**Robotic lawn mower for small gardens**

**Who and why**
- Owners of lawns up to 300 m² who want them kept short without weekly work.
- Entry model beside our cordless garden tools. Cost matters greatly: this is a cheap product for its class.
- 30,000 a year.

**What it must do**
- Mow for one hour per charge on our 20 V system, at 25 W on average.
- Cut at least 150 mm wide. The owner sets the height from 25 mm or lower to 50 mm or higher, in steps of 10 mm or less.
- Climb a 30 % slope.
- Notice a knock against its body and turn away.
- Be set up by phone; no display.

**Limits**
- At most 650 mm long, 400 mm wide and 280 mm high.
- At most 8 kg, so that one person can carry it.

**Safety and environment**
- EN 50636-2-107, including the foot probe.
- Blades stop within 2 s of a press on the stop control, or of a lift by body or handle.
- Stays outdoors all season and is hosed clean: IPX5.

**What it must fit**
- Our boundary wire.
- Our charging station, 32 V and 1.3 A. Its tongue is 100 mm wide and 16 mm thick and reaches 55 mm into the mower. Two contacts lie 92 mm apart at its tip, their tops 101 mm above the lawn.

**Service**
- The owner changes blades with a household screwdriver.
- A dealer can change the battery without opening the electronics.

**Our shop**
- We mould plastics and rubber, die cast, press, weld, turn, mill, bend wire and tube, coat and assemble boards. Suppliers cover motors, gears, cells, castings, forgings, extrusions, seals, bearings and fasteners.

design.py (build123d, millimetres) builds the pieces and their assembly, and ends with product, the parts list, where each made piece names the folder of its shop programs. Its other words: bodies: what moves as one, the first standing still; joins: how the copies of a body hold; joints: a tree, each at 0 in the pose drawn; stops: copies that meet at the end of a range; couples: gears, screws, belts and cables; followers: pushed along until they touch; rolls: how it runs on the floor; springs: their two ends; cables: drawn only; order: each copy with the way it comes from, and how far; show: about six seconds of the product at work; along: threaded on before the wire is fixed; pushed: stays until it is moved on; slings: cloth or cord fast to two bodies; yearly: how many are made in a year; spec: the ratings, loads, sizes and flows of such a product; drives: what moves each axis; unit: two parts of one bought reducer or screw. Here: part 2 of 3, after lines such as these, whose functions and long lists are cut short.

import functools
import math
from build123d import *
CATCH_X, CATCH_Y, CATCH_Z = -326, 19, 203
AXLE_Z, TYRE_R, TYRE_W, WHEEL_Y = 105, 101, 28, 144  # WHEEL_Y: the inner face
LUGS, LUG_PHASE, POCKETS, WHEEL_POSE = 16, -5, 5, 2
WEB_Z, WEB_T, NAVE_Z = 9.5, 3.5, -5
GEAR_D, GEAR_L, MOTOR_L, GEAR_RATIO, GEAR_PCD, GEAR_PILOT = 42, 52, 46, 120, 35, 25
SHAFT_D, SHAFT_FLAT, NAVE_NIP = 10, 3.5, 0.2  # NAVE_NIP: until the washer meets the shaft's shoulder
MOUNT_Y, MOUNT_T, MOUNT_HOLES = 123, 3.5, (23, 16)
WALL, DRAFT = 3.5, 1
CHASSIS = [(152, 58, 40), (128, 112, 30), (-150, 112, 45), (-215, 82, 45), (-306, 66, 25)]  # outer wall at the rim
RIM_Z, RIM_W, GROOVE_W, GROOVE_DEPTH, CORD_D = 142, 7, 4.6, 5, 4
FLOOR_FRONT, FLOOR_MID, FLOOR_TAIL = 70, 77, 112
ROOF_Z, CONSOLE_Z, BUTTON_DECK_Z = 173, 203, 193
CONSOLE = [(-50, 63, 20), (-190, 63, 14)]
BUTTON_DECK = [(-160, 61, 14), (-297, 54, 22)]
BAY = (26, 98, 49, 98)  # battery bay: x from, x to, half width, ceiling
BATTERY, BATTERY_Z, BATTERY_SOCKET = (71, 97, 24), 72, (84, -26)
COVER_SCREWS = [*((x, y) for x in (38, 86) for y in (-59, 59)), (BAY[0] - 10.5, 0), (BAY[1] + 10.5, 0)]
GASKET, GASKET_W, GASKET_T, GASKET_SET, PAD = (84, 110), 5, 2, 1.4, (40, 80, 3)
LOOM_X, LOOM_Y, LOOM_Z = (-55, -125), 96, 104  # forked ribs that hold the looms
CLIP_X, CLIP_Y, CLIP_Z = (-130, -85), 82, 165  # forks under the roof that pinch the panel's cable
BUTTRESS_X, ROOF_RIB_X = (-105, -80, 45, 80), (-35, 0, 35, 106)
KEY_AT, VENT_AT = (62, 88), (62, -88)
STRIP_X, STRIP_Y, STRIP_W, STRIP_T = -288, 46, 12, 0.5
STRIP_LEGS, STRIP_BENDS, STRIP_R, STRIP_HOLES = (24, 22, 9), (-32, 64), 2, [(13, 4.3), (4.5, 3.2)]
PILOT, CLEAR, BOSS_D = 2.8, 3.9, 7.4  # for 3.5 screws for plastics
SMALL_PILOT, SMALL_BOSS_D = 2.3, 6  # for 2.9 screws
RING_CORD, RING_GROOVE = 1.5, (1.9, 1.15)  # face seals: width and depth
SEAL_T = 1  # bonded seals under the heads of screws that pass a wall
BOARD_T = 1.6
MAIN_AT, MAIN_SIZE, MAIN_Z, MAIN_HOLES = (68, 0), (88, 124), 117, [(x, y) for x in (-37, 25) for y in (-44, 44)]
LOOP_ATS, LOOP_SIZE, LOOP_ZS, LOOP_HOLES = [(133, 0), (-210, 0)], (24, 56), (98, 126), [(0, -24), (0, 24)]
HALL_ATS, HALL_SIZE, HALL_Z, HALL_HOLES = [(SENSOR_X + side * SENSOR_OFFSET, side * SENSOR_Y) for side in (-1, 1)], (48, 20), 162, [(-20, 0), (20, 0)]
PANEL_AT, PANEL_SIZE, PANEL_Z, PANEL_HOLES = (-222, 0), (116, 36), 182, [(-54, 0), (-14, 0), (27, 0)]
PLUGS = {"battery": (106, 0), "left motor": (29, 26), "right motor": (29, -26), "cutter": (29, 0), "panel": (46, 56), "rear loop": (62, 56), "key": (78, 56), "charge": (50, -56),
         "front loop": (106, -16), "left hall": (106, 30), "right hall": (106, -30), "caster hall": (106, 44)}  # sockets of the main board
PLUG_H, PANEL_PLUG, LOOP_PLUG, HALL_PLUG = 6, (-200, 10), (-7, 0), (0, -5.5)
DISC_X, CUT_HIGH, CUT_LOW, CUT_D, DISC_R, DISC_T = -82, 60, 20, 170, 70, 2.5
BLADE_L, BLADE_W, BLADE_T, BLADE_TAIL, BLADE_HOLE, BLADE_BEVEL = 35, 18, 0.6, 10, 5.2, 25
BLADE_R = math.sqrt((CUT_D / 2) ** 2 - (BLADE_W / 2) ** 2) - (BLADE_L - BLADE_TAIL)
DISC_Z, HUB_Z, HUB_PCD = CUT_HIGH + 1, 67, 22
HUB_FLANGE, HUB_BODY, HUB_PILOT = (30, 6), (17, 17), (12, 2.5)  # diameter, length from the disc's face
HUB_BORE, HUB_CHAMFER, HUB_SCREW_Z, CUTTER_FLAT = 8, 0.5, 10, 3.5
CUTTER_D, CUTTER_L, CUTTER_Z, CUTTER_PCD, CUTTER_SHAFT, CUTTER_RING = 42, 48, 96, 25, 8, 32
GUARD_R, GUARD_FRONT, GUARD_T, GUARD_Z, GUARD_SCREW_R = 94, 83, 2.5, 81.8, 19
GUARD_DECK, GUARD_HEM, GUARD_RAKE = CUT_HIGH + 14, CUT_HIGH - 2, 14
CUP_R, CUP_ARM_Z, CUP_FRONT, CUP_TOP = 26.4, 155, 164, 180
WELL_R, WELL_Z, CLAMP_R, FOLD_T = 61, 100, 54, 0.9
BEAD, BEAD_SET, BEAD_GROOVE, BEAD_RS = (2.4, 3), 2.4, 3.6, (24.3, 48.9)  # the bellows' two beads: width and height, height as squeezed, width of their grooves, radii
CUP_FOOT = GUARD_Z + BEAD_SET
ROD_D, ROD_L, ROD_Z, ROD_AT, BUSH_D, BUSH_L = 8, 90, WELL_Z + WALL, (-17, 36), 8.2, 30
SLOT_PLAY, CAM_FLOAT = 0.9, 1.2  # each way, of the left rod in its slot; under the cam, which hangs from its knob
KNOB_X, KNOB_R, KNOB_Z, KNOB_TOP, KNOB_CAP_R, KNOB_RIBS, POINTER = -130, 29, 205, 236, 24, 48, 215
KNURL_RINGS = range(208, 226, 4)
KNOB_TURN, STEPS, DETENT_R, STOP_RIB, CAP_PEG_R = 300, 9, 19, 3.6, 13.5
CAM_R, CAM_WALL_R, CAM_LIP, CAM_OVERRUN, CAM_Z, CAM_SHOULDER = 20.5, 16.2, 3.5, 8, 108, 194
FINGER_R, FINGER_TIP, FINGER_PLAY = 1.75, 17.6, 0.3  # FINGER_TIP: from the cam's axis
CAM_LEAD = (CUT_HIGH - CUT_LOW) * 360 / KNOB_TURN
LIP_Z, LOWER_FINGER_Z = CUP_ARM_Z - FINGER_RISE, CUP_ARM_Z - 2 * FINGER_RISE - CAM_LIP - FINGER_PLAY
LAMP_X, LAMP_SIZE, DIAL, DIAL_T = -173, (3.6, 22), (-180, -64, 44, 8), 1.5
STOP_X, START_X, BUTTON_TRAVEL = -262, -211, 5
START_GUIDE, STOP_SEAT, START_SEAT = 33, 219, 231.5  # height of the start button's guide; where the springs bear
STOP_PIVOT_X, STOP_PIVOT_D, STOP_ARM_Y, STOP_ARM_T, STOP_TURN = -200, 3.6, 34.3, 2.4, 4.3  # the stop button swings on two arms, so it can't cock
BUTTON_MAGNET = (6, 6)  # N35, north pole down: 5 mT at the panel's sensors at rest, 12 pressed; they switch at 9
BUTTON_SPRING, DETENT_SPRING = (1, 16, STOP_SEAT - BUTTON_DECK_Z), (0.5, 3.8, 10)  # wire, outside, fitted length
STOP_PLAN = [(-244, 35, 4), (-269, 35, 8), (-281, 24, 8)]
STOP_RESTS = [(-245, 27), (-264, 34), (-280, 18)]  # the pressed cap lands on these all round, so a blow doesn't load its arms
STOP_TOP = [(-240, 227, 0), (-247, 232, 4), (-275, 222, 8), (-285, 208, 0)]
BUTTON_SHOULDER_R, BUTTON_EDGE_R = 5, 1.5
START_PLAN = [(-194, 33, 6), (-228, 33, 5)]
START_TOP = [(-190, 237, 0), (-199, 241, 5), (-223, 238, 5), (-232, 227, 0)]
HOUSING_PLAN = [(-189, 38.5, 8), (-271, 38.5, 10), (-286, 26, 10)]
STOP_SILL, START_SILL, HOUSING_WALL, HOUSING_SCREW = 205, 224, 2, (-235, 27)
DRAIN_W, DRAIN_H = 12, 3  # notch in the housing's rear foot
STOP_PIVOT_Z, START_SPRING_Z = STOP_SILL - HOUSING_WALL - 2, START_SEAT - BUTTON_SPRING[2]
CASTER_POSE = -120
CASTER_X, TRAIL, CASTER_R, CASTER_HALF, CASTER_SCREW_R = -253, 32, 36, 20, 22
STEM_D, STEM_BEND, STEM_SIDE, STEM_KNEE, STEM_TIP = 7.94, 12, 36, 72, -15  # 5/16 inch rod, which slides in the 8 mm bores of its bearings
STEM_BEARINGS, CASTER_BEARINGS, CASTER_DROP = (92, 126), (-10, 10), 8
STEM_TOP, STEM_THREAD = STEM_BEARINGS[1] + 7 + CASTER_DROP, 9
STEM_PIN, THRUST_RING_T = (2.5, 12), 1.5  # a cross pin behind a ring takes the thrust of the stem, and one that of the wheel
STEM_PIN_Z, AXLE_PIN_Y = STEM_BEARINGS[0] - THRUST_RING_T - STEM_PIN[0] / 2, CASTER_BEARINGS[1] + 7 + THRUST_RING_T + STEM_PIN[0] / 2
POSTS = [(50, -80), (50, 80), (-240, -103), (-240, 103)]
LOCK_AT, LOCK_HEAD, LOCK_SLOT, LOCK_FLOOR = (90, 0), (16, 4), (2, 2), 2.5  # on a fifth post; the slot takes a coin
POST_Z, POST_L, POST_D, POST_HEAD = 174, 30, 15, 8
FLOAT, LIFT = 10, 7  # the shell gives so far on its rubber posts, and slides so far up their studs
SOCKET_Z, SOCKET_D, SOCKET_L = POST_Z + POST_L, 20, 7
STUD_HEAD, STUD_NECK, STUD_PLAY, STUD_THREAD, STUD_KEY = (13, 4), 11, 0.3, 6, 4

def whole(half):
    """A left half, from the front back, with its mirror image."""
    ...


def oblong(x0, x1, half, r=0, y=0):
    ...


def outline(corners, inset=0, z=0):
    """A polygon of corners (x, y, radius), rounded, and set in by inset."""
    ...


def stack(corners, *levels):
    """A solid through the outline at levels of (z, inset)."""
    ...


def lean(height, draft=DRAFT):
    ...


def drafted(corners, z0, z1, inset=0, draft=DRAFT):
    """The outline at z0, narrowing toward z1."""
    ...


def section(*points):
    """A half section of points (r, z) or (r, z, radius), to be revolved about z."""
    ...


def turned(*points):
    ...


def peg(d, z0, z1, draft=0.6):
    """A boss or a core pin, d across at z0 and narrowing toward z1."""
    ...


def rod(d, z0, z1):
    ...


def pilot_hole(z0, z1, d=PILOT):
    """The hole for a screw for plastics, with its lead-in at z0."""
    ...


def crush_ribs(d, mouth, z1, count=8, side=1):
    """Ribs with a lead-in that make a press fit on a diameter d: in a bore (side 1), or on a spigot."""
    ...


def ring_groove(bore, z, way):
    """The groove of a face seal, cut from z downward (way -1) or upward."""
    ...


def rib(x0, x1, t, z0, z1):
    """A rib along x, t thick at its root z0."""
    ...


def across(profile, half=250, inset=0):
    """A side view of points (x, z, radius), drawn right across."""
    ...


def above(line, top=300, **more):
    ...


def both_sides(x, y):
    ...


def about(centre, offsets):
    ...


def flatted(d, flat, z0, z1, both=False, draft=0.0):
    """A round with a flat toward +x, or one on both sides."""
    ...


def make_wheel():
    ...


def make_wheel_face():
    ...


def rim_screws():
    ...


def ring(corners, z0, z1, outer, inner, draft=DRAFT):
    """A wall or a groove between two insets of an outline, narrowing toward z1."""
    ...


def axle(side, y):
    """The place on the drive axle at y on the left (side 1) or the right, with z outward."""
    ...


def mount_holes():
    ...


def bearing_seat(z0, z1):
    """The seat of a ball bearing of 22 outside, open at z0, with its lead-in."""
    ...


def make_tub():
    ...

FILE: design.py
def knob_stop():
    """The block that the knob's rib meets at both ends of its turn."""
    half = (360 - KNOB_TURN) / 2
    corners = [Vector(r, -STOP_RIB / 2).rotate(Axis.Z, half) for r in (16.3, 11)]
    return Rot(0, 0, 180 - half) * drafted(whole([(p.X, p.Y, 0) for p in corners]), CONSOLE_Z, CONSOLE_Z + 4)


def stop_cradle():
    """A bearing of the stop button, open above."""
    r, z = STOP_PIVOT_D / 2 + 0.15, STOP_PIVOT_Z
    slot = [(r + 0.6, z + 3, 0), (r, z + 1.5, 0), (r, z - r, r - 0.05), (-r, z - r, r - 0.05), (-r, z + 1.5, 0), (-r - 0.6, z + 3, 0)]
    return rib(-4.2, 4.2, 3, BUTTON_DECK_Z, z + 2.5) - across(slot, half=3)


def stop_rests():
    """Pegs whose tops lie in the plane of the pressed stop button's rim."""
    below = Pos(STOP_PIVOT_X, 0, STOP_PIVOT_Z) * Rot(0, -STOP_TURN, 0) * rod(200, -20, 0)
    return [Pos(*at) * peg(3.2, BUTTON_DECK_Z, STOP_PIVOT_Z) & below for spot in STOP_RESTS for at in both_sides(*spot)]


def make_upper_chassis():
    plan, top, ceiling, low = whole(CHASSIS), RIM_Z + WALL, CONSOLE_Z - WALL, BUTTON_DECK_Z - WALL
    with BuildPart() as upper:
        add(drafted(plan, RIM_Z, top, -RIM_W))
        add(stack(plan, (RIM_Z + 1, 0), (ROOF_Z - 4, 0.6), (ROOF_Z, 4.6)))
        for hump, z in ((CONSOLE, CONSOLE_Z), (BUTTON_DECK, BUTTON_DECK_Z)):
            add(stack(whole(hump), (ROOF_Z - 2, 0), (z - 4, 3), (z, 7)))
        with Locations(*rim_screws()):
            add(peg(9.4, RIM_Z, top, DRAFT))
        for x, y in POSTS[2:]:  # outriggers for the rear posts
            side = math.copysign(1, y)
            add(drafted([(x + 24, y - side * 30, 0), (x + 7, y + side * 9, 8), (x - 7, y + side * 9, 8), (x - 24, y - side * 34, 0)], RIM_Z, top))
            with Locations(Location((x, y, 0), -90 * side)):
                add([peg(13, top - 1, POST_Z), rib(4, 30, 2.2, top - 1, ROOF_Z - 6)])
            add(Pos(x, y) * peg(6.8, RIM_Z, POST_Z - 9), mode=Mode.SUBTRACT)
        add(stack(plan, (RIM_Z - 1, WALL), (ROOF_Z - 5.2, WALL + 0.6), (ROOF_Z - WALL, WALL + 2.8)), mode=Mode.SUBTRACT)
        for hump, z in ((CONSOLE, CONSOLE_Z), (BUTTON_DECK, BUTTON_DECK_Z)):
            add(stack(whole(hump), (ROOF_Z - 5, WALL - 0.3), (z - 5.2, WALL + 2.9), (z - WALL, WALL + 5.1)), mode=Mode.SUBTRACT)
        with Locations(*(Location((x, 0, 0), 90) for x in ROOF_RIB_X)):
            add(rib(2.9 - CHASSIS[1][1], CHASSIS[1][1] - 2.9, 2, ROOF_Z - WALL + 0.4, ROOF_Z - 11))
        add(ring(plan, RIM_Z, RIM_Z - 2.1, -3.9, -0.7))  # the tongue that presses the cord
        with Locations(*rim_screws()):
            add(rod(CLEAR, RIM_Z, top), mode=Mode.SUBTRACT)
        with Locations(*POSTS[:2], LOCK_AT):
            add(turned((0, ROOF_Z - 11), (5.5, ROOF_Z - 11), (5.7, ROOF_Z - 1), (8, ROOF_Z - 1), (7.9, POST_Z), (0, POST_Z)))
        with Locations(*POSTS, LOCK_AT):
            add(rod(6, POST_Z - 9.5, POST_Z), mode=Mode.SUBTRACT)  # for M5 inserts
        with Locations(*(Location((x, CLIP_Y, 0), 90) for x in CLIP_X)):
            add(rib(-4.5, 4.5, 2, ROOF_Z - WALL + 0.4, CLIP_Z - 4) - drafted(oblong(-1.95, 1.95, 3), CLIP_Z - 5, CLIP_Z + 2, draft=0.6))
        with Locations(*(spot for at in HALL_ATS for spot in about(at, HALL_HOLES))):
            add(peg(SMALL_BOSS_D + 0.2, ROOF_Z - 2, HALL_Z))
            add(pilot_hole(HALL_Z, HALL_Z + 8.6, SMALL_PILOT), mode=Mode.SUBTRACT)
        with Locations(*about(PANEL_AT, PANEL_HOLES)):
            add(peg(SMALL_BOSS_D + 0.2, low + 1, PANEL_Z))
            add(pilot_hole(PANEL_Z, PANEL_Z + 8.6, SMALL_PILOT), mode=Mode.SUBTRACT)
        # sockets for the guide rods, which also stop the cup
        stop = CUP_ARM_Z + BUSH_L
        with Locations(*about((DISC_X, 0), both_sides(*ROD_AT))):
            add(turned((ROD_D / 2 + 0.6, stop), (ROD_D / 2 + 2.2, stop), (ROD_D / 2 + 2.4, ceiling + 1), (ROD_D / 2 - 0.5, ceiling + 1), (ROD_D / 2 - 0.45, ROD_Z + ROD_L + 0.5),
                       (ROD_D / 2 + 0.05, ROD_Z + ROD_L + 0.5), (ROD_D / 2 + 0.15, stop + 0.6)))
        # the knob's collar with the seat of a 14 x 2 O-ring, the detent's well and the stop
        with Locations((KNOB_X, 0)):
            add(peg(21.6, ceiling + 1, CAM_SHOULDER + 0.4))
            with Locations((0, DETENT_R)):
                add(peg(8.4, ceiling + 1, CONSOLE_Z - 14))
                add(peg(4.5, CONSOLE_Z, CONSOLE_Z - 12), mode=Mode.SUBTRACT)
            add(knob_stop())
            add(turned((0, CAM_SHOULDER), (7.12, CAM_SHOULDER), (7.2, CONSOLE_Z - 2.7), (8.65, CONSOLE_Z - 2.7), (8.65, CONSOLE_Z - 0.4), (9, CONSOLE_Z), (0, CONSOLE_Z)), mode=Mode.SUBTRACT)
        with Locations((START_X, 0)):  # the start button's guide, with the seat of its spring
            with PolarLocations(0, 4, 45):
                add(rib(5.5, 9, 1.8, BUTTON_DECK_Z, START_SPRING_Z))
            add(peg(13.8, BUTTON_DECK_Z, BUTTON_DECK_Z + START_GUIDE) - peg(10, BUTTON_DECK_Z + START_GUIDE, BUTTON_DECK_Z))
        with Locations((STOP_X, 0)):  # centres the stop button's spring
            add(peg(13.6, BUTTON_DECK_Z, BUTTON_DECK_Z + 3) - peg(10.8, BUTTON_DECK_Z + 3, BUTTON_DECK_Z))
        with Locations(*both_sides(STOP_PIVOT_X, STOP_ARM_Y - STOP_ARM_T / 2 - 1.7)):
            add(stop_cradle())
        add(stop_rests())
        add([*(Pos(*at) * rod(CLEAR, low - 1, BUTTON_DECK_Z + 1) for at in both_sides(*HOUSING_SCREW)), drafted(lamp_plan(), ceiling - 1, CONSOLE_Z + 1, -0.2)], mode=Mode.SUBTRACT)
    return upper.part


def make_sealing_cord():
    with BuildPart() as cord:
        path = outline(whole(CHASSIS), -GROOVE_W / 2, RIM_Z - GROOVE_DEPTH + CORD_D / 2)
        with BuildSketch(Plane(path @ 0, z_dir=path % 0)):
            Circle(CORD_D / 2)
        sweep(path=path)
    return cord.part


def make_battery_cover():
    x0, x1, half, _ = BAY
    top, plan = FLOOR_FRONT - GASKET_SET, oblong(x0 - 15.5, x1 + 15.5, half + 17, 14)
    with BuildPart() as cover:
        add(stack(plan, (top, 0), (top - 2, 0.1), (top - WALL, 1.1)))
        with Locations(*COVER_SCREWS):  # pads that limit the gasket's squeeze
            add(peg(7, top, FLOOR_FRONT))
            add(peg(CLEAR + 0.1, top - WALL, FLOOR_FRONT), mode=Mode.SUBTRACT)
        with Locations(*((0, y) for y in (-40, -14, 14, 40))):  # ribs that carry the battery
            add(rib(x0 + 1, x1 - 1, 1.8, top, BATTERY_Z))
    return cover.part


def make_battery_gasket():
    with BuildPart() as gasket:
        with BuildSketch():
            RectangleRounded(*GASKET, 8)
            RectangleRounded(*(size - 2 * GASKET_W for size in GASKET), 3, mode=Mode.SUBTRACT)
        extrude(amount=GASKET_T)
    return gasket.part


def make_battery_pad():
    with BuildPart() as pad:
        with BuildSketch():
            RectangleRounded(*PAD[:2], 4)
        extrude(amount=PAD[2])
    return pad.part


def make_charging_strip():
    r = STRIP_R + STRIP_T / 2
    corners, heading = [Vector(0, 0, STRIP_T / 2)], 0
    for leg, before, after in zip(STRIP_LEGS, (0, *STRIP_BENDS), (*STRIP_BENDS, 0)):
        heading += before
        length = leg + sum(r * math.tan(math.radians(abs(bend) / 2)) for bend in (before, after))
        corners.append(corners[-1] + Vector(length, 0, 0).rotate(Axis.Y, -heading))
    with BuildPart() as strip:
        with BuildSketch(Plane.YZ):
            Rectangle(STRIP_W, STRIP_T, align=(Align.CENTER, Align.MIN))
        sweep(path=Wire(path_edges(corners, r)))
        for x, d in STRIP_HOLES:
            add(Pos(x, 0) * rod(d, -1, 2), mode=Mode.SUBTRACT)
    return strip.part


def make_motor_mount():
    x, y = MOUNT_HOLES
    with BuildPart() as mount:
        add(drafted([(x + 5, y + 5, 5), (0, y + 14, 26), (-x - 5, y + 5, 5), (-x - 5, -y - 5, 5), (0, -y - 14, 26), (x + 5, -y - 5, 5)], 0, MOUNT_T))
        add(peg(27, 1, 14))
        add([peg(GEAR_PILOT + 0.2, 0, 2), ring_groove(GEAR_PILOT, 0, 1), bearing_seat(2, 8), rod(19, 8, 10)], mode=Mode.SUBTRACT)
        add(turned((0, 10), (10.97, 10), (11, 13.3), (11.5, 14), (0, 14)), mode=Mode.SUBTRACT)  # for a shaft seal, whose rubber rim is 0.3 oversize
        with PolarLocations(GEAR_PCD / 2, 4):
            add(peg(4.4, 0, MOUNT_T), mode=Mode.SUBTRACT)
        with Locations(*mount_holes()):
            add(peg(CLEAR + 0.1, 0, MOUNT_T), mode=Mode.SUBTRACT)
    return mount.part


def board(size, holes):
    with BuildPart() as plate:
        with BuildSketch():
            RectangleRounded(*size, 2)
            with Locations(*holes):
                Circle(3.2 / 2, mode=Mode.SUBTRACT)
        extrude(amount=BOARD_T)
    return plate.part


def make_main_board():
    return board(MAIN_SIZE, MAIN_HOLES)


def make_panel_board():
    return board(PANEL_SIZE, PANEL_HOLES)


def make_loop_board():
    return board(LOOP_SIZE, LOOP_HOLES)


def make_hall_board():
    return board(HALL_SIZE, HALL_HOLES)


# ================================================================ cutter and height, each about its own axis
def guide_slot():
    return oblong(-BUSH_D / 2 - 0.05, BUSH_D / 2 + 0.05, ROD_D / 2 + SLOT_PLAY, ROD_D / 2)


def make_motor_cup():
    floor, inner = CUTTER_Z - WALL, CUTTER_D / 2 + 1.5
    rod_r, rod_angle = math.hypot(*ROD_AT), math.degrees(math.atan2(ROD_AT[1], ROD_AT[0]))
    (right, left), r, top = both_sides(*ROD_AT), BUSH_D / 2, CUP_ARM_Z + BUSH_L
    with BuildPart() as cup:
        revolve(section((6, CUTTER_Z), (inner, CUTTER_Z), (inner + 1.1, CUP_TOP), (CUP_R - 0.3, CUP_TOP), (CUP_R, CUP_ARM_Z), (CUP_R - 0.8, CUP_FOOT), (inner + 0.2, CUP_FOOT),
                        (inner, floor), (6, floor)), Axis.Z)
        add(drafted(oblong(6, 2 * CUP_R, 2 * CUP_R), CUP_TOP + 1, CUP_FRONT), mode=Mode.SUBTRACT)
        with PolarLocations(GUARD_SCREW_R, 3, 0):
            add([peg(BOSS_D - 0.2, floor + 1, GUARD_Z), rib(0, 4.6, 5.5, floor + 1, CUP_FOOT)])
            add(pilot_hole(GUARD_Z, floor + 0.6), mode=Mode.SUBTRACT)
        add(ring_groove(CUTTER_RING, CUTTER_Z, -1), mode=Mode.SUBTRACT)
        with PolarLocations(CUTTER_PCD / 2, 3, 60):
            add(rod(3.4, floor, CUTTER_Z), mode=Mode.SUBTRACT)
        # Two deep ribs box each bush to the cup. The right bush guides; the left is a slot, so the rods' pitch may stray.
        with Locations(*(Rot(0, 0, angle) * Pos(0, y) for angle in (rod_angle, -rod_angle) for y in (-5.2, 5.2))):
            add(rib(inner + 1.5, rod_r, 2.8, CUP_ARM_Z, CUP_TOP))
        with Locations(right):
            add(peg(ROD_D + 6, CUP_ARM_Z, top))
            add(turned((0, CUP_ARM_Z), (r + 0.5, CUP_ARM_Z), (r, CUP_ARM_Z + 0.5), (r, top), (0, top)), mode=Mode.SUBTRACT)
        with Locations(left):
            add(drafted(guide_slot(), CUP_ARM_Z, top, -3, 0.6))
            add(stack(guide_slot(), (CUP_ARM_Z, -0.5), (CUP_ARM_Z + 0.5, 0), (top, -0.28)), mode=Mode.SUBTRACT)
        # the fork over and under the cam's lip, and the notch for the motor's lead
        for nose, tail in ((CUP_ARM_Z - FINGER_R, CUP_FRONT - 1), (LOWER_FINGER_Z + FINGER_R, LOWER_FINGER_Z - 3)):
            finger = [(FINGER_R, nose, FINGER_R - 0.1), (-FINGER_R, nose, FINGER_R - 0.1), (0.15 - FINGER_R, tail, 0), (FINGER_R - 0.15, tail, 0)]
            add(Plane.YZ * stack(finger, (KNOB_X - DISC_X + FINGER_TIP, 0), (-inner - 2, 0)))
        add(drafted(oblong(inner - 2, CUP_R + 2, 6), CUP_FRONT + 1, CUP_ARM_Z), mode=Mode.SUBTRACT)
    return cup.part


def under_helix(r0, r1, drop=0.0, overrun=CAM_OVERRUN):
    """What lies under the cam's lip between two radii, from drop below its top."""
    start = Pos(0, 0, LIP_Z - drop - CAM_LEAD * (KNOB_TURN + overrun) / 360) * Rot(0, 0, -KNOB_TURN - overrun)
    rows = [[Vector(r, 0, CAM_LEAD * a / 360).rotate(Axis.Z, a) for a in range(0, KNOB_TURN + 2 * overrun + 1, 4)] for r in (r0, r1)]
    return Solid.extrude(start * Face.make_surface_from_array_of_points(rows, tol=0.005, max_deg=5), (0, 0, -55))


def cam_barrel():
    """The outside of the wall that carries the lip."""
    return peg(2 * CAM_WALL_R, CAM_Z, 160, -1)


def make_height_cam():
    """A helical lip of one lead, which runs in the cup's fork and drives it both ways"""
    foot, top, base, inner = WELL_Z + WALL + CAM_FLOAT, KNOB_Z, CAM_Z + 2.5, CAM_WALL_R - 2.5
    with BuildPart() as cam:
        revolve(section((inner, CAM_Z + 0.2), (CAM_R, CAM_Z + 0.2), (CAM_R, 160), (inner + 0.9, 160)), Axis.Z)
        add(under_helix(inner - 2, CAM_R + 2), mode=Mode.INTERSECT)
        add(under_helix(inner - 2, CAM_R + 2, CAM_LIP, 2 * CAM_OVERRUN) - cam_barrel(), mode=Mode.SUBTRACT)
        add(Rot(0, 0, CAM_OVERRUN) * drafted(oblong(10, 30, 1), 160, CAM_Z), mode=Mode.SUBTRACT)
        add(cam_barrel() & rod(2 * CAM_R, CAM_Z, base))
        revolve(section((0, foot), (9.63, foot), (9.7, base), (8.7, CAM_SHOULDER), (0, CAM_SHOULDER)), Axis.Z)
        add(turned((0, foot), (7.7, foot), (7.3, foot + 0.5), (6.3, CAM_SHOULDER - 2.5), (0, CAM_SHOULDER - 2.5)), mode=Mode.SUBTRACT)
        add(flatted(9.2, 3.8, CAM_SHOULDER, top, draft=0.6))
        add(pilot_hole(top, CAM_SHOULDER - 3), mode=Mode.SUBTRACT)
    return cam.part


def make_knob():
    """The rings of its crossed knurl are shallow enough to strip from the mould."""
    seat, foot, r = KNOB_TOP - 2, CONSOLE_Z + 0.9, KNOB_R - 0.7
    with BuildPart() as knob:
        revolve(section((r, KNOB_Z), (r - 0.4, KNOB_TOP - 2.5, 4), (KNOB_CAP_R + 1.5, KNOB_TOP), (KNOB_CAP_R + 0.2, KNOB_TOP), (KNOB_CAP_R + 0.15, seat), (7.9, seat), (7.5, seat - 0.5),
                        (7.44, seat - 6), (7.15, KNOB_Z + 2.5), (CLEAR / 2, KNOB_Z + 2.5), (CLEAR / 2, CAM_SHOULDER + 0.5), (6.5, CAM_SHOULDER + 0.5), (6.94, CAM_SHOULDER + 1.2),
                        (7.03, CONSOLE_Z), (10.1, CONSOLE_Z), (10.15, KNOB_Z + 2.5), (10.45, seat - 2.2), (DETENT_R - 1.3, seat - 2.2), (DETENT_R - 1, foot), (DETENT_R + 1, foot),
                        (DETENT_R + 1.3, seat - 2.2), (r - 2.7, seat - 2.2), (r - 2.2, KNOB_Z)), Axis.Z)
        add(flatted(9.4, 3.9, CAM_SHOULDER, KNOB_Z, draft=0.6), mode=Mode.SUBTRACT)
        with PolarLocations(0, KNOB_RIBS):
            add(drafted([(r - 1, 1.5, 0), (KNOB_R, 0.6, 0), (KNOB_R, -0.6, 0), (r - 1, -1.5, 0)], KNOB_Z, KNOB_TOP - 9, draft=0.7))
        for z in KNURL_RINGS:
            crest = KNOB_R - lean(z - KNOB_Z, 0.7)
            add(turned((crest + 0.2, z - 1), (crest - 0.2, z - 0.4), (crest - 0.2, z + 0.4), (crest + 0.2, z + 1)), mode=Mode.SUBTRACT)
        add(stack(oblong(0.8 - DETENT_R, -9, STOP_RIB / 2), (foot + 0.2, 0), (seat - 2, -0.3)))  # the rib that meets the stop
        add(Pos(0, CAP_PEG_R) * peg(3.3, seat, seat - 3, 1), mode=Mode.SUBTRACT)
        apex = CONSOLE_Z + 2 * math.sqrt(2)
        with BuildSketch(Plane.YZ.offset(DETENT_R - 1.5)) as notch:  # a square notch on the ball holds 140 N mm; the cutter's weight turns the cam with 45
            Polygon((0, apex), (-3, apex - 3), (3, apex - 3), align=None)
        step = extrude(notch.sketch, amount=3, mode=Mode.PRIVATE)
        with Locations(*(Rot(0, 0, 90 - k * KNOB_TURN / (STEPS - 1)) for k in range(STEPS))):
            add(step, mode=Mode.SUBTRACT)
    return knob.part


def make_knob_cap():
    seat = KNOB_TOP - 2
    with BuildPart() as cap:
        revolve(section((0, seat), (5.7, seat), (5.8, seat - 5), (7, seat - 5), (7.3, seat - 4.6), (7.36, seat), (KNOB_CAP_R - 0.2, seat), (KNOB_CAP_R - 0.25, KNOB_TOP),
                        (12, KNOB_TOP + 1, 130), (0, KNOB_TOP + 1)), Axis.Z)
        add(crush_ribs(15, seat - 4.4, seat, side=-1))
        add(Pos(0, CAP_PEG_R) * peg(3, seat, seat - 2))  # sets the pointer
        with Locations(Rot(0, 0, POINTER)):
            add(ring(whole([(KNOB_CAP_R + 3, 6, 0), (6, 3, 2.6)]), KNOB_TOP + 2, KNOB_TOP - 0.3, 0, 1.1, draft=2), mode=Mode.SUBTRACT)
    return cap.part


def lamp_plan():
    return oblong(LAMP_X - LAMP_SIZE[0] / 2, LAMP_X + LAMP_SIZE[0] / 2, LAMP_SIZE[1] / 2, 1.5)


def make_dial():
    top = CONSOLE_Z + DIAL_T
    with BuildPart() as dial:
        add(drafted(oblong(*DIAL), CONSOLE_Z, top, draft=3))
        add([Pos(KNOB_X, 0) * peg(2 * KNOB_CAP_R, top, CONSOLE_Z), drafted(lamp_plan(), top, CONSOLE_Z, -0.2)], mode=Mode.SUBTRACT)
        for k in range(STEPS):  # a tick for each 5 mm of cut
            with Locations(Location((KNOB_X, 0, 0), POINTER + k * KNOB_TURN / (STEPS - 1))):
                add(drafted(oblong(KNOB_R + 2, KNOB_R + (6 if k % 2 else 9), 1), top, top - 0.5, draft=10), mode=Mode.SUBTRACT)
    return dial.part


def make_lamp_window():
    z = CONSOLE_Z - WALL
    with BuildPart() as window:
        add([drafted(lamp_plan(), z, CONSOLE_Z + DIAL_T), drafted(lamp_plan(), z, z - 1.6, -2.5), drafted(lamp_plan(), z - 1, PANEL_Z + 3)])
    return window.part


def make_bellows():
    """Thin folds between two beads, each shut in a groove: 70 mm unrolled, of which the lowest cut takes 61."""
    inner, outer, low, high = CUP_FOOT - FOLD_T / 2, WELL_Z - FOLD_T / 2, GUARD_Z - 5, WELL_Z - 2
    r = BEAD_RS[0]
    line = [(r, inner), (r + 4.7, inner), (r + 6, high), (r + 10.5, high), (r + 12.5, low), (r + 17, low), (r + 19, outer), (BEAD_RS[1], outer)]
    with BuildPart() as bellows:
        path = Wire(path_edges([Vector(x, 0, z) for x, z in line], 2))
        with BuildSketch(Plane.XZ):
            add(Face(path.moved(Rot(-90, 0, 0)).offset_2d(FOLD_T / 2)))
            with Locations(*zip(BEAD_RS, (CUP_FOOT - BEAD_SET / 2, WELL_Z - BEAD_SET / 2))):
                Rectangle(*BEAD)
        revolve(axis=Axis.Z)
    return bellows.part


def make_clamp_ring():
    r, foot, floor, lip = CLAMP_R, WELL_Z - 4, WELL_Z - BEAD_SET, WELL_Z - FOLD_T - 0.1
    inner, outer = (BEAD_RS[1] + way * BEAD_GROOVE / 2 for way in (-1, 1))
    with BuildPart() as clamp:
        revolve(section((inner - 1.8, foot), (r + 5, foot), (r + 4.9, WELL_Z), (outer + 0.05, WELL_Z), (outer, floor), (inner, floor), (inner - 0.05, lip), (inner - 1.7, lip, 0.6)), Axis.Z)
        with PolarLocations(r, 6, 30):
            add(peg(CLEAR + 0.1, WELL_Z, foot), mode=Mode.SUBTRACT)
    return clamp.part


def guard_mouth(reach):
    """The room under the front half of the guard's roof, where its wall is left out."""
    roof = GUARD_DECK - GUARD_T
    return across([(-GUARD_RAKE, GUARD_HEM), (0, roof), (reach, roof), (reach, GUARD_HEM)])


def make_guard():
    """A roof over the disc, walled round the rear and open ahead, so that the grass meets the blades standing."""
    t, deck, hem, bore, lip = GUARD_T, GUARD_DECK, GUARD_HEM, HUB_FLANGE[0] / 2 + 0.5, CUP_FOOT - FOLD_T - 0.1
    inner, outer = (BEAD_RS[0] + way * BEAD_GROOVE / 2 for way in (-1, 1))
    with BuildPart() as pilot:  # enters the cup's foot between its bosses
        revolve(section((inner - 1.6, GUARD_Z), (inner + 0.05, GUARD_Z), (inner, CUP_FOOT + 1.5), (inner - 0.5, CUP_FOOT + 2.3), (inner - 1.5, CUP_FOOT + 2.3)), Axis.Z)
        with PolarLocations(GUARD_SCREW_R, 3, 0):
            add(drafted(oblong(-5, 5, BOSS_D / 2), GUARD_Z, CUP_FOOT + 3, draft=-DRAFT), mode=Mode.SUBTRACT)
    with BuildPart() as guard:
        revolve(section((bore, GUARD_Z), (outer, GUARD_Z), (outer + 0.05, lip), (outer + 1.6, lip, 0.6), (outer + 2.2, GUARD_Z - 0.3), (35, deck, 3), (GUARD_R - 0.6, deck, 5), (GUARD_R, hem),
                        (GUARD_R - t, hem), (GUARD_R - t - 0.5, deck - t, 2.5), (34, deck - t, 5), (27, GUARD_Z - t, 1), (bore, GUARD_Z - t)), Axis.Z)
        add(pilot.part)
        add([guard_mouth(GUARD_R + 1), above([(GUARD_FRONT, deck - t), (GUARD_R + 1, deck - t)])], mode=Mode.SUBTRACT)
        with PolarLocations(GUARD_SCREW_R, 3, 0):
            add(rod(CLEAR, GUARD_Z - t, GUARD_Z), mode=Mode.SUBTRACT)
    return guard.part


def make_hub():
    (flange, flange_l), (body, body_l), (spigot, spigot_l), c = HUB_FLANGE, HUB_BODY, HUB_PILOT, HUB_CHAMFER
    with BuildPart() as hub:
        revolve(section((HUB_BORE / 2, -spigot_l), (spigot / 2 - c, -spigot_l), (spigot / 2, c - spigot_l), (spigot / 2, 0), (flange / 2, 0), (flange / 2, flange_l - c),
                        (flange / 2 - c, flange_l), (body / 2, flange_l), (body / 2, body_l - c), (body / 2 - c, body_l), (HUB_BORE / 2 + c, body_l), (HUB_BORE / 2, body_l - c)), Axis.Z)
        with PolarLocations(HUB_PCD / 2, 3, 60):
            add(rod(4, 0, flange_l), mode=Mode.SUBTRACT)  # M4
        add(Plane.YZ * Pos(0, HUB_SCREW_Z) * rod(4, 0, body), mode=Mode.SUBTRACT)  # M4
    return hub.part


def make_disc():
    z, t = DISC_Z, DISC_T
    with BuildPart() as disc:
        revolve(section((HUB_PILOT[0] / 2 + 0.1, HUB_Z), (19, HUB_Z, 4), (31, z + t, 4), (DISC_R - 2.6, z + t), (DISC_R - 2.2, z + 6), (DISC_R - 0.2, z + 6), (DISC_R, z), (30.5, z, 6),
                        (18.5, HUB_Z - t, 2), (HUB_PILOT[0] / 2 + 0.1, HUB_Z - t)), Axis.Z)
        with PolarLocations(0, 6):
            add(rib(22, DISC_R - 1.5, 1.8, z + t - 0.5, z + 5.5) - turned((0, z), (31, z), (31, z + 1), (19, HUB_Z - 1), (0, HUB_Z - 1)))
        with PolarLocations(BLADE_R, 3):
            add(peg(10.4, z + 1, z + 8))
            add([rod(5, z, z + 6), rod(4.4, z, z + 8)], mode=Mode.SUBTRACT)  # for M4 inserts
        with PolarLocations(HUB_PCD / 2, 3, 60):
            add(rod(4.5, z, HUB_Z), mode=Mode.SUBTRACT)
    return disc.part


def blade_outline():
    half, tip = BLADE_W / 2, BLADE_L - BLADE_TAIL
    return whole([(tip, half, 0.5), (5 - BLADE_TAIL, half, 0), (-BLADE_TAIL, half - 4, 0.5)])

def make_blade():
    half, run = BLADE_W / 2, 1 / math.tan(math.radians(BLADE_BEVEL))
    with BuildPart() as blade:
        extrude(Face(outline(blade_outline())), BLADE_T, dir=(0, 0, 1))
        add(rod(BLADE_HOLE, 0, BLADE_T), mode=Mode.SUBTRACT)
        with BuildSketch(Plane.YZ):  # both long edges are ground
            Polygon((half, 0), (half - run, 1), (run - half, 1), (-half, 0), align=None)
        extrude(amount=BLADE_L, both=True, mode=Mode.INTERSECT)
    return blade.part


# ================================================================ buttons
def housing_drain():
    """Lets out the rain that runs in round the buttons."""
    x = HOUSING_PLAN[-1][0]
    return drafted(oblong(x - 1, x + HOUSING_WALL + 1, DRAIN_W / 2), BUTTON_DECK_Z, BUTTON_DECK_Z + DRAIN_H, draft=5)


def make_button_housing():
    t, z = HOUSING_WALL, BUTTON_DECK_Z
    roof = [(-180, START_SILL, 0), (-232, START_SILL, 6), (-241, START_SILL - 2, 3), (-242, STOP_SILL, 0), (-295, STOP_SILL, 0), (-295, 180, 0), (-180, 180, 0)]
    with BuildPart() as housing:
        add(drafted(whole(HOUSING_PLAN), z, 230) & across(roof))
        add(drafted(whole(HOUSING_PLAN), z - 1, 230, t) & across(roof, inset=t), mode=Mode.SUBTRACT)
        add(housing_drain(), mode=Mode.SUBTRACT)
        with Locations(*both_sides(*HOUSING_SCREW)):
            add(peg(BOSS_D, START_SILL - 1.8, z) - pilot_hole(z, START_SILL - 4))
        for side in (-1, 1):  # ribs that keep the stop button in its cradles
            add(Location((STOP_PIVOT_X, 0, 0), 90 * side) * rib(STOP_ARM_Y - 0.7, HOUSING_PLAN[0][1] - 1, 1.8, START_SILL - 1.5, STOP_SILL - t + 0.2))
        swung = [(x - 0.6 * (x < STOP_X), y, r) for x, y, r in STOP_PLAN]
        for plan, sill in ((swung, STOP_SILL), (START_PLAN, START_SILL)):
            add(drafted(whole(plan), sill + 0.5, sill - t - 0.5, -0.4), mode=Mode.SUBTRACT)
    return housing.part


def sharp_edges(shape, degrees=10):
    """The edges where two faces meet at an angle."""
    faces = {}
    for face in shape.faces():
        for edge in face.edges():
            faces.setdefault(edge, []).append(face)
    return [edge for edge, pair in faces.items() if len(pair) == 2 and pair[0].normal_at(edge @ 0.5).get_angle(pair[1].normal_at(edge @ 0.5)) > degrees]


def button(plan, top, sill, x, seat, scoop=None):
    """A cap that a spring holds up against the housing, with a stem for the magnet that signals through the sealed roof."""
    t, catch = HOUSING_WALL, sill - HOUSING_WALL
    foot, end = catch - 2, BUTTON_DECK_Z + BUTTON_TRAVEL
    profile = [*top, (top[-1][0], 180, 0), (top[0][0], 180, 0)]

    def cap(inset):
        shoulder = top[1][1] - 7 - inset / 2
        with BuildPart() as shape:
            add(stack(whole(plan), (foot - inset, inset), (shoulder, inset + 0.4), (shoulder + 9, inset + 6)))
            if not inset:
                fillet(shape.edges().filter_by_position(Axis.Z, shoulder - 0.1, shoulder + 0.1).filter_by(Plane.XY), BUTTON_SHOULDER_R)
            add(across(profile, inset=inset), mode=Mode.INTERSECT)
            if not inset:
                fillet([edge for edge in sharp_edges(shape.part) if edge.bounding_box().min.Z > foot + 1], BUTTON_EDGE_R)
            if scoop:
                add(stack(oblong(scoop[0], -170, scoop[1], 3), (scoop[2] - inset, -inset), (250, -inset - 8)), mode=Mode.SUBTRACT)
        return shape.part

    with BuildPart() as stem:
        with Locations((x, 0)):
            add(Rot(0, 0, 135) * (peg(9.9, 245, end) - peg(5.2, end, 245, 0.55)))
            with PolarLocations(0, 4, 45):  # the spring's seat
                add(stack(oblong(4, 9, 0.6), (seat, 0), (245, -0.3)))
            add(rod(BUTTON_MAGNET[0] + 0.1, end, end + BUTTON_MAGNET[1]), mode=Mode.SUBTRACT)
        add(cap(t / 2) + Pos(x, 0) * rod(20, end, foot), mode=Mode.INTERSECT)
    with BuildPart() as key:
        add(cap(0))
        for edge in (plan[0][0], plan[-1][0]):  # tabs under the housing's roof
            add(drafted(oblong(edge - 1.8, edge + 1.8, 16), foot, catch))
        add(cap(t), mode=Mode.SUBTRACT)
        add(stem.part)
    return key.part


def make_stop_button():
    top = STOP_SILL - HOUSING_WALL
    with BuildPart() as stop:
        add(button(STOP_PLAN, STOP_TOP, STOP_SILL, STOP_X, STOP_SEAT))
        with Locations((STOP_X, 0)):  # steps that centre the spring
            with PolarLocations(0, 4, 45):
                add(drafted(oblong(4, 6.7, 0.55), STOP_SEAT + 1, STOP_SEAT - 3))
        arm = [(STOP_PIVOT_X + 2.6, top, 0), (STOP_PLAN[0][0] - 8, top, 0), (STOP_PLAN[0][0] - 8, STOP_PIVOT_Z, 0), (STOP_PLAN[0][0] - 4, top - 6, 0), (STOP_PIVOT_X + 2.6, top - 5, 2)]
        blank = stack(oblong(STOP_X, STOP_PIVOT_X + 5, STOP_ARM_T / 2), (STOP_PIVOT_Z - 5, lean(5)), (STOP_PIVOT_Z, 0), (STOP_PIVOT_Z + 5, lean(5)))
        with Locations(*both_sides(0, STOP_ARM_Y)):
            add(across(arm) & blank)
        with Locations(*((x, y, STOP_PIVOT_Z) for x, y in both_sides(STOP_PIVOT_X, STOP_ARM_Y - 3))):
            Cylinder(STOP_PIVOT_D / 2, 5, rotation=(90, 0, 0))
    return stop.part


def make_start_button():
    return button(START_PLAN, START_TOP, START_SILL, START_X, START_SEAT, scoop=(-201, 18, 234))


# ================================================================ caster and posts
def corner_arcs(points, r):
    """Start, middle and end of the arc that rounds each corner of a line in space."""
    arcs = []
    for before, point, after in zip(points, points[1:], points[2:]):
        a, b = (point - before).normalized(), (after - point).normalized()
        half = math.radians(a.get_angle(b)) / 2
        arcs.append((point - a * (r * math.tan(half)), point + (b - a).normalized() * (r / math.cos(half) - r), point + b * (r * math.tan(half))))
    return arcs


def path_edges(points, r):
    arcs = corner_arcs(points, r)
    ends = [points[0], *(p for arc in arcs for p in (arc[0], arc[2])), points[-1]]
    return [*(Edge.make_line(a, b) for a, b in zip(ends[::2], ends[1::2])), *(Edge.make_three_point_arc(*arc) for arc in arcs)]


def stem_corners():
    return [Vector(p) for p in ((0, 0, STEM_TOP), (0, 0, STEM_KNEE), (0, STEM_SIDE, STEM_KNEE), (-TRAIL, STEM_SIDE, CASTER_R), (-TRAIL, STEM_TIP, CASTER_R))]


def stem_pins():
    """Places of the two cross pins; each lies in the plane where the rod isn't bent by its load."""
    half = STEM_PIN[1] / 2
    return [Location((0, -half, STEM_PIN_Z), (-90, 0, 0)), Location((-TRAIL - half, AXLE_PIN_Y, CASTER_R), (0, 90, 0))]


def make_caster_stem():
    with BuildPart() as stem:
        with BuildSketch(Plane.XY.offset(STEM_TOP)):
            Circle(STEM_D / 2)
        sweep(path=Wire(path_edges(stem_corners(), STEM_BEND)))
        chamfer(stem.faces().filter_by(GeomType.PLANE).edges(), 0.5)
        with Locations(*stem_pins()):
            add(rod(STEM_PIN[0], 0, STEM_PIN[1]), mode=Mode.SUBTRACT)
        floor = STEM_TOP - STEM_THREAD
        add(turned((0, STEM_TOP), (2, STEM_TOP), (2, floor), (1.65, floor), (1.65, floor - 3), (0, floor - 4)), mode=Mode.SUBTRACT)  # M4
    return stem.part


def caster_shell():
    """Half of the caster's crowned shell, from its middle plane up."""
    r, h = CASTER_R, CASTER_HALF
    return section((r, 0), (r - 0.2, 7, 30), (r - 7, h, 6), (0, h), (0, h - 2.5), (r - 8.6, h - 2.5, 3.5), (r - 3.2, 6.3, 27), (r - 3, 0))


def make_caster_wheel():
    (inner, outer), h = CASTER_BEARINGS, CASTER_HALF
    with BuildPart() as half:
        revolve(caster_shell(), Axis.Z)
        add(peg(27.6, h - 1, inner))
        with PolarLocations(CASTER_SCREW_R, 3):
            add(peg(11.6, h - 1.5, 0))
            add([peg(7.6, h, 3), rod(CLEAR, 0, 3)], mode=Mode.SUBTRACT)
        add([bearing_seat(inner, inner + 7), bearing_seat(h, outer), peg(19.6, outer, inner + 7), peg(2 * CASTER_R - 2.8, -1, 2, 2) - rod(2 * CASTER_R - 8, -1, 2)], mode=Mode.SUBTRACT)
    return half.part


def make_caster_cap():
    with BuildPart() as half:
        revolve(caster_shell(), Axis.Z)
        revolve(section((CASTER_R - 3, 0), (CASTER_R - 1.6, 0), (CASTER_R - 1.7, -1.8), (CASTER_R - 2.95, -1.8)), Axis.Z)
        with PolarLocations(CASTER_SCREW_R, 3):
            add(peg(BOSS_D + 0.3, CASTER_HALF - 1.5, 0) - pilot_hole(0, CASTER_HALF - 3))
    return half.part


def stud_shank(length):
    """The half section of an M5 tail and the neck that the shell slides on."""
    return [(0, -STUD_THREAD), (2, -STUD_THREAD), (2.5, 0.5 - STUD_THREAD), (2.5, 0), (STUD_NECK / 2, 0), (STUD_NECK / 2, length)]


def stud_section():
    """Its head has a ramp for the socket each way."""
    (head, high), z = STUD_HEAD, SOCKET_L + LIFT
    return [*stud_shank(z), (head / 2, z + 1), (head / 2, z + 2), (head / 2 - 2, z + high), (0, z + high)]


def lock_section():
    (head, high), z = LOCK_HEAD, LOCK_FLOOR + LIFT
    return [*stud_shank(z), (head / 2, z), (head / 2, z + high - 1), (head / 2 - 1, z + high), (0, z + high)]


def make_post_stud():
    with BuildPart() as stud:
        revolve(section(*stud_section()), Axis.Z)
        with BuildSketch(Plane.XY.offset(SOCKET_L + LIFT + STUD_HEAD[1])):
            RegularPolygon(STUD_KEY / 2, 6, major_radius=False)
        extrude(amount=-STUD_HEAD[1], mode=Mode.SUBTRACT)
    return stud.part


def make_lock_knob():
    with BuildPart() as knob:
        revolve(section(*lock_section()), Axis.Z)
        with BuildSketch(Plane.XY.offset(LOCK_FLOOR + LIFT + LOCK_HEAD[1])):
            Rectangle(LOCK_HEAD[0] + 2, LOCK_SLOT[0])
        extrude(amount=-LOCK_SLOT[1], mode=Mode.SUBTRACT)
    return knob.part


def make_post_socket():
    r = STUD_NECK / 2 + STUD_PLAY
    with BuildPart() as socket:
        revolve(section((r + 0.4, 0), (SOCKET_D / 2 - 0.05, 0), (SOCKET_D / 2 - 0.05, SOCKET_L - 0.6), (SOCKET_D / 2 - 0.6, SOCKET_L), (r, SOCKET_L), (r, 4.5)), Axis.Z)
    return socket.part


# ================================================================ bought parts, modelled simply
def revolved(*points):
    with BuildPart() as part:
        revolve(section(*points), Axis.Z)
    return part.part


def tube(bore, d, length):
    return revolved((bore / 2, 0), (d / 2, 0), (d / 2, length), (bore / 2, length))


def screw(d, length, head, high, point=0.0, shoulder=None):
    """A pan head screw with a cross recess; shoulder: its diameter and length."""
    shank = [(d / 2, -shoulder[1]), (shoulder[0] / 2, -shoulder[1]), (shoulder[0] / 2, 0)] if shoulder else [(d / 2, 0)]
    with BuildPart() as part:
        revolve(section((0, -length), (d * (0.1 if point else 0.38), -length), (d / 2, (point or d * 0.12) - length), *shank, (head / 2, 0), (head / 2, high * 0.5), (head * 0.32, high), (0, high)), Axis.Z)
        with BuildSketch(Plane.XY.offset(high)):
            Rectangle(head * 0.55, d * 0.22)
            Rectangle(d * 0.22, head * 0.55)
        extrude(amount=-high * 0.6, mode=Mode.SUBTRACT)
    return part.part


def cap_screw(d, length, head):
    with BuildPart() as part:
        revolve(section((0, -length), (d * 0.38, -length), (d / 2, d * 0.12 - length), (d / 2, 0), (head / 2, 0), (head / 2, d), (0, d)), Axis.Z)
        with BuildSketch(Plane.XY.offset(d)):
            RegularPolygon(d * 0.375, 6, major_radius=False)
        extrude(amount=-d * 0.55, mode=Mode.SUBTRACT)
    return part.part


def nut(d, flats, high, collar=0.0):
    with BuildPart() as part:
        with BuildSketch():
            RegularPolygon(flats / 2, 6, major_radius=False)
        extrude(amount=high)
        if collar:
            add(peg(flats * 0.94, high, high + collar, 20))
        add(rod(d, 0, high + collar), mode=Mode.SUBTRACT)
    return part.part


def set_screw(d, length):
    with BuildPart() as part:
        revolve(section((0, -length), (d * 0.32, -length), (d / 2, d * 0.18 - length), (d / 2, 0), (0, 0)), Axis.Z)
        with BuildSketch():
            RegularPolygon(d / 4, 6, major_radius=False)
        extrude(amount=-d / 2, mode=Mode.SUBTRACT)
    return part.part


def o_ring(bore, cord):
    with BuildPart() as part:
        Torus((bore + cord) / 2, cord / 2)
    return part.part


def dowel(d, length):
    return revolved((0, 0), (d * 0.4, 0), (d / 2, d * 0.1), (d / 2, length - d * 0.1), (d * 0.4, length), (0, length))


def disc_magnet(d, high):
    return revolved((0, 0), (d / 2, 0), (d / 2, high), (0, high))


def coil(wire, outer, length):
    return tube(outer - 2 * wire, outer, length)


def make_button_spring():
    return coil(*BUTTON_SPRING)


def make_detent_spring():
    return coil(*DETENT_SPRING)


def make_detent_ball():
    with BuildPart() as ball:
        Sphere(2)
    return ball.part


def motor_screws():
    return circle(0, GEAR_PCD / 2, 3, 45)


def make_gearbox_case():
    r, back = GEAR_D / 2, -GEAR_L
    with BuildPart() as case:
        revolve(section((SHAFT_D / 2 + 0.03, 1.8), (GEAR_PILOT / 2, 1.8), (GEAR_PILOT / 2, 0), (r, 0), (r, back + 0.6), (r - 0.6, back), (8.05, back), (8.05, back + 7.9), (15.5, back + 7.9),
                        (15.5, -13.9), (SHAFT_D / 2 + 0.03, -13.9)), Axis.Z)
        with PolarLocations(GEAR_PCD / 2, 4):
            add(rod(4, -8, 0), mode=Mode.SUBTRACT)
        with Locations(*motor_screws()):
            add(rod(3, back, back + 7), mode=Mode.SUBTRACT)
    return case.part


def make_gearbox_sun():
    with BuildPart() as sun:  # bonded on the flat of the motor's shaft
        add(rod(8, -GEAR_L + 8, -GEAR_L + 16))
        add(flatted(4.02, 1.51, -GEAR_L + 8, -GEAR_L + 16), mode=Mode.SUBTRACT)
    return sun.part


def make_wheel_stator():
    r, front, back = GEAR_D / 2 - 0.5, -GEAR_L, -GEAR_L - MOTOR_L
    with BuildPart() as stator:
        revolve(section((2.03, front + 2), (8, front + 2), (8, front), (r, front), (r, back + 0.5), (r - 0.5, back), (0, back), (0, back + 3), (2.03, back + 3), (2.03, back + 7.9),
                        (10.5, back + 7.9), (10.5, front - 5.9), (2.03, front - 5.9)), Axis.Z)
        with Locations(*motor_screws()):
            add(rod(3.2, back, front), mode=Mode.SUBTRACT)
    return stator.part


def make_wheel_rotor():
    front, back = -GEAR_L, -GEAR_L - MOTOR_L
    with BuildPart() as rotor:
        revolve(section((0, back + 3.5), (2, back + 3.5), (2, back + 8), (10, back + 8), (10, front - 6), (2, front - 6), (2, front + 8), (0, front + 8)), Axis.Z)
        add(flatted(4, 1.5, front + 8, front + 16))
    return rotor.part


def make_gearbox_output():
    seat, end = WHEEL_Y + NAVE_Z - MOUNT_Y, WHEEL_Y + WEB_Z + WEB_T - MOUNT_Y
    with BuildPart() as output:  # planet carriers and shaft
        revolve(section((0, -GEAR_L + 16.5), (4.3, -GEAR_L + 16.5), (4.3, -GEAR_L + 8), (15, -GEAR_L + 8), (15, -14), (SHAFT_D / 2, -14), (SHAFT_D / 2, seat), (0, seat)), Axis.Z)
        add([flatted(SHAFT_D, SHAFT_FLAT, seat, end - NAVE_NIP, both=True), rod(6, end - NAVE_NIP, end + 11)])
    return output.part


def make_cutter_stator():
    r, top = CUTTER_D / 2, CUTTER_Z + CUTTER_L
    with BuildPart() as stator:
        revolve(section((4.03, CUTTER_Z - 2), (5.9, CUTTER_Z - 2), (5.9, CUTTER_Z), (r, CUTTER_Z), (r, top - 1), (r - 1, top), (0, top), (0, top - 2), (4.03, top - 2), (4.03, top - 7.9),
                        (10.5, top - 7.9), (10.5, CUTTER_Z + 8.9), (4.03, CUTTER_Z + 8.9)), Axis.Z)
        with PolarLocations(CUTTER_PCD / 2, 3, 60):
            add(rod(3, CUTTER_Z, CUTTER_Z + 7), mode=Mode.SUBTRACT)
    return stator.part


def make_cutter_rotor():
    r, top, tip = CUTTER_SHAFT / 2, CUTTER_Z + CUTTER_L, HUB_Z - HUB_PILOT[1]
    with BuildPart() as rotor:
        revolve(section((0, tip), (r - 0.5, tip), (r - 0.01, tip + 0.5), (r - 0.01, CUTTER_Z + 9), (10, CUTTER_Z + 9), (10, top - 8), (r, top - 8), (r, top - 2.5), (0, top - 2.5)), Axis.Z)
        add(drafted(oblong(CUTTER_FLAT, 9, 9), HUB_Z + HUB_SCREW_Z - 3, HUB_Z + HUB_SCREW_Z + 3, draft=0), mode=Mode.SUBTRACT)
    return rotor.part


def make_battery():
    with BuildPart() as pack:
        Box(*BATTERY, align=(Align.CENTER, Align.CENTER, Align.MIN))
        fillet(pack.edges(), 4)
    return pack.part


def make_key_switch():
    return revolved((3.55, -2.5), (10, -2.5), (11, 0), (8, 0), (8, 16), (7, 16), (7, 30), (0, 30), (0, 13), (3.55, 13), (3.55, 10), (3.9, 9), (3.55, 8))


def make_safety_key():
    with BuildPart() as key:
        revolve(section((0, -2.5), (3.5, -2.5), (3.5, 8), (3.87, 9), (3.5, 10), (3.5, 12), (3, 13), (0, 13)), Axis.Z)  # its bead clicks in
        add(drafted(oblong(-11, 11, 3.5, 2), -2.5, -14, draft=6))
    return key.part


def make_ring_terminal():
    with BuildPart() as lug:
        add([rod(8, 0, 0.8), drafted(oblong(0, 9, 2), 0, 0.8, draft=0), Plane.YZ * Pos(0, 2) * rod(4, 7, 15)])
        add(rod(4.3, 0, 0.8), mode=Mode.SUBTRACT)
    return lug.part


def make_vent():
    return revolved((0, -6), (7, -6), (8.5, -4.5), (8.5, 0), (6, 0), (6, 10), (3.5, 10), (3.5, -2), (0, -2))


def make_stem_cap():
    return revolved((13.1, 0), (14.8, 0), (14.8, 22), (13.3, 23.5), (0, 23.5), (0, 22), (13.1, 22))


def make_post():
    r, top = POST_D / 2, POST_L - POST_HEAD
    return revolved((0, -8), (2.5, -8), (2.5, 0), (r, 0), (r, 2), (r - 2.5, top / 2, 20), (r, top - 1), (r, top), (0, top))


def post_nut():
    """The corners of a post's steel head, a hexagon 13 across its flats."""
    return [(x, y, 0) for x, y in circle(0, POST_D / 2, 6, 0)]


def make_post_head():
    with BuildPart() as head:
        add(drafted(post_nut(), -POST_HEAD, 0, draft=0))
        add(rod(5, 1 - POST_HEAD, 0), mode=Mode.SUBTRACT)
    return head.part


def insert(d, length):
    return revolved((d / 2, 0), (d / 2 + 0.5, 0), (d / 2 + 0.5, -length), (d / 2, -length))


# ================================================================ places and leads
def level(spots, z, down=False):
    """Places at a height; down: turned over, as for a screw that goes in from below."""
    return [Location((x, y, z), (180 * down, 0, 0)) for x, y in spots]


def circle(x, r, count, start):
    return [(x + r * math.cos(a), r * math.sin(a)) for a in (math.radians(start + 360 * k / count) for k in range(count))]


def lead(d, finish, *corners):
    """A cable along straight runs in the chassis, bent at more than three diameters."""
    points = [Vector(p) for p in corners]
    ways = [(b - a).normalized() for a, b in zip(points, points[1:])]
    stations = [(points[0], ways[0])]
    for (start, _, end), before, after in zip(corner_arcs(points, 3.2 * d), ways, ways[1:]):
        stations += [(start, before), (end, after)]
    stations.append((points[-1], ways[-1]))
    kept = [s for s, following in zip(stations, stations[1:]) if (following[0] - s[0]).length > 2] + stations[-1:]
    kept[0] = stations[0]
    return {"d": d, "finish": finish, "through": [["chassis", [round(v, 2) for v in p], [round(v, 3) for v in way]] for p, way in kept]}


def plug(name, z, dx=0.0, dy=0.0):
    """The way down into a socket of the main board, from a height."""
    x, y = PLUGS[name]
    return (x + dx, y + dy, z), (x + dx, y + dy, MAIN_Z + BOARD_T + PLUG_H)


def loom(side, y, z, over):
    """Along the tub's wall through both forks, and up over the gearmotor."""
    y = side * (LOOM_Y + y)
    return (LOOM_X[1] - 14, y, z), (LOOM_X[0] + 9 - (z - LOOM_Z) / 2, y, z), (-18, y, over)


def thread(d, pitch, z0, z1, male=True, spot=(0, 0)):
    return {"male": male, "d": d, "pitch": pitch, "from": [*spot, z0], "to": [*spot, z1]}


def made(name, material, finish, **more):
    return {name: {"folder": name.lower().replace(" ", "_"), "material": material, "finish": finish, **more}}


def bought(what, *names, **more):
    return {name: {"bought": what, **more} for name in names}


def copies(name, *numbers):
    """The copies of a piece: so many, or from the first number to the second."""
    return [f"{name}-{k}" for k in range(numbers[0] if len(numbers) > 1 else 1, numbers[-1] + 1)]


def put(names, way, travel):
    return {"put": [names] if isinstance(names, str) else names, "from": list(way), "travel": travel}


def group(name, first, *steps):
    return {"group": name, "steps": [{"put": [first]}, *steps]}


def hinge(name, on, point, axis, moves=None, **more):
    return {"name": name, "type": "hinge", "on": on, "moves": moves or name, "at": list(point), "axis": list(axis), **more}


def slide(name, on, point, axis, travel, moves=None, **more):
    return {**hinge(name, on, point, axis, moves, **more), "type": "slide", "range": travel}


# ================================================================ the mower
SIDES = (1, -1)  # left, right
UP, DOWN, LEFT, RIGHT, AHEAD, ASTERN = (0, 0, 1), (0, 0, -1), (0, 1, 0), (0, -1, 0), (1, 0, 0), (-1, 0, 0)
OUTWARD, INWARD, TRAILING = (tuple(Vector(way).rotate(Axis.Z, CASTER_POSE)) for way in (LEFT, RIGHT, ASTERN))  # the caster's own ways
BATTERY_X, PAD_X = (BAY[0] + BAY[1]) / 2, BAY[0] + 26
ALL_POSTS, SPRING_FEET = [*POSTS, LOCK_AT], [(STOP_X, 0, BUTTON_DECK_Z), (START_X, 0, START_SPRING_Z)]
BLADES, BUTTONS, CATCHES, STRIPS = circle(DISC_X, BLADE_R, 3, 0), [(STOP_X, 0), (START_X, 0)], both_sides(CATCH_X, CATCH_Y), both_sides(STRIP_X, STRIP_Y)

if __name__ == "__main__":
    here, cutter, knob = Location(), Pos(DISC_X, 0), Pos(KNOB_X, 0)
    sunk_ring, inside = RING_GROOVE[1] / 2, FLOOR_TAIL + WALL
    sealed = [*level(STRIPS, FLOOR_TAIL - STRIP_T, down=True), *level(both_sides(*HOUSING_SCREW), BUTTON_DECK_Z - WALL, down=True), Pos(KNOB_X, 0, KNOB_Z + 2.5)]
    on_seal = [place * Pos(0, 0, SEAL_T) for place in sealed]
    mounts, wheels = [axle(side, MOUNT_Y) for side in SIDES], [axle(side, WHEEL_Y) * Rot(0, 0, WHEEL_POSE) for side in SIDES]
    shafts = [place * Rot(0, 0, WHEEL_POSE) for place in mounts]
    stem = Location((CASTER_X, 0, 0), CASTER_POSE)
    caster = stem * Location((-TRAIL, 0, CASTER_R), (-90, 0, 0))
    screw_35, screw_29 = screw(3.5, 13, 6.6, 2.9, 2.8), screw(2.9, 9.5, 5.5, 2.41, 2.32)
    inner_608, outer_608, thrust_ring, magnet = tube(8, 12.5, 7), tube(13, 22, 7), tube(8.2, 12, THRUST_RING_T), disc_magnet(8, 3)
    wheel, face, mount, blade, strip = make_wheel(), make_wheel_face(), make_motor_mount(), make_blade(), make_charging_strip()
    case, output = make_gearbox_case(), make_gearbox_output()
    loop_board, hall_board, post, stud, socket = make_loop_board(), make_hall_board(), make_post(), make_post_stud(), make_post_socket()
    assembly = Compound(children=[
        here * make_tub(),  # Tub-1
        here * make_upper_chassis(),  # Upper chassis-1
        here * make_sealing_cord(),  # Sealing cord-1
        *[place * screw_35 for place in level(rim_screws(), RIM_Z + WALL)],  # Rim screw
        Pos(*VENT_AT, FLOOR_FRONT) * make_vent(),  # Vent-1
        Pos(*VENT_AT, FLOOR_FRONT + WALL) * nut(12, 18, 6),  # Vent nut-1
        Pos(*KEY_AT, FLOOR_FRONT) * make_key_switch(),  # Key switch-1
        Pos(*KEY_AT, FLOOR_FRONT + WALL) * nut(16, 24, 8),  # Key switch nut-1
        Pos(*KEY_AT, FLOOR_FRONT) * make_safety_key(),  # Safety key-1
        Pos(BATTERY_X, 0, BATTERY_Z) * make_battery(),  # Battery-1
        Pos(PAD_X, 0, BAY[3] - PAD[2]) * make_battery_pad(),  # Battery pad-1
        Pos(BATTERY_X, 0, FLOOR_FRONT - GASKET_T) * make_battery_gasket(),  # Battery gasket-1
        here * make_battery_cover(),  # Battery cover-1
        *[place * screw_35 for place in level(COVER_SCREWS, FLOOR_FRONT - GASKET_SET - WALL, down=True)],  # Cover screw
        *[Location((x + STRIP_HOLES[0][0], y, FLOOR_TAIL - STRIP_T), 180) * strip for x, y in STRIPS],  # Charging strip
        *[place * o_ring(4, RING_CORD) for place in level(STRIPS, FLOOR_TAIL + sunk_ring)],  # Strip O-ring
        *[place * tube(5.4, 7, SEAL_T) for place in sealed],  # Seal ring
        *[place * Pos(0, 0, -0.12) * tube(4.5, 5.4, SEAL_T + 0.24) for place in sealed],  # Seal lip
        *[place * screw(4, 12, 8, 3.1) for place in on_seal[:2]],  # Strip screw
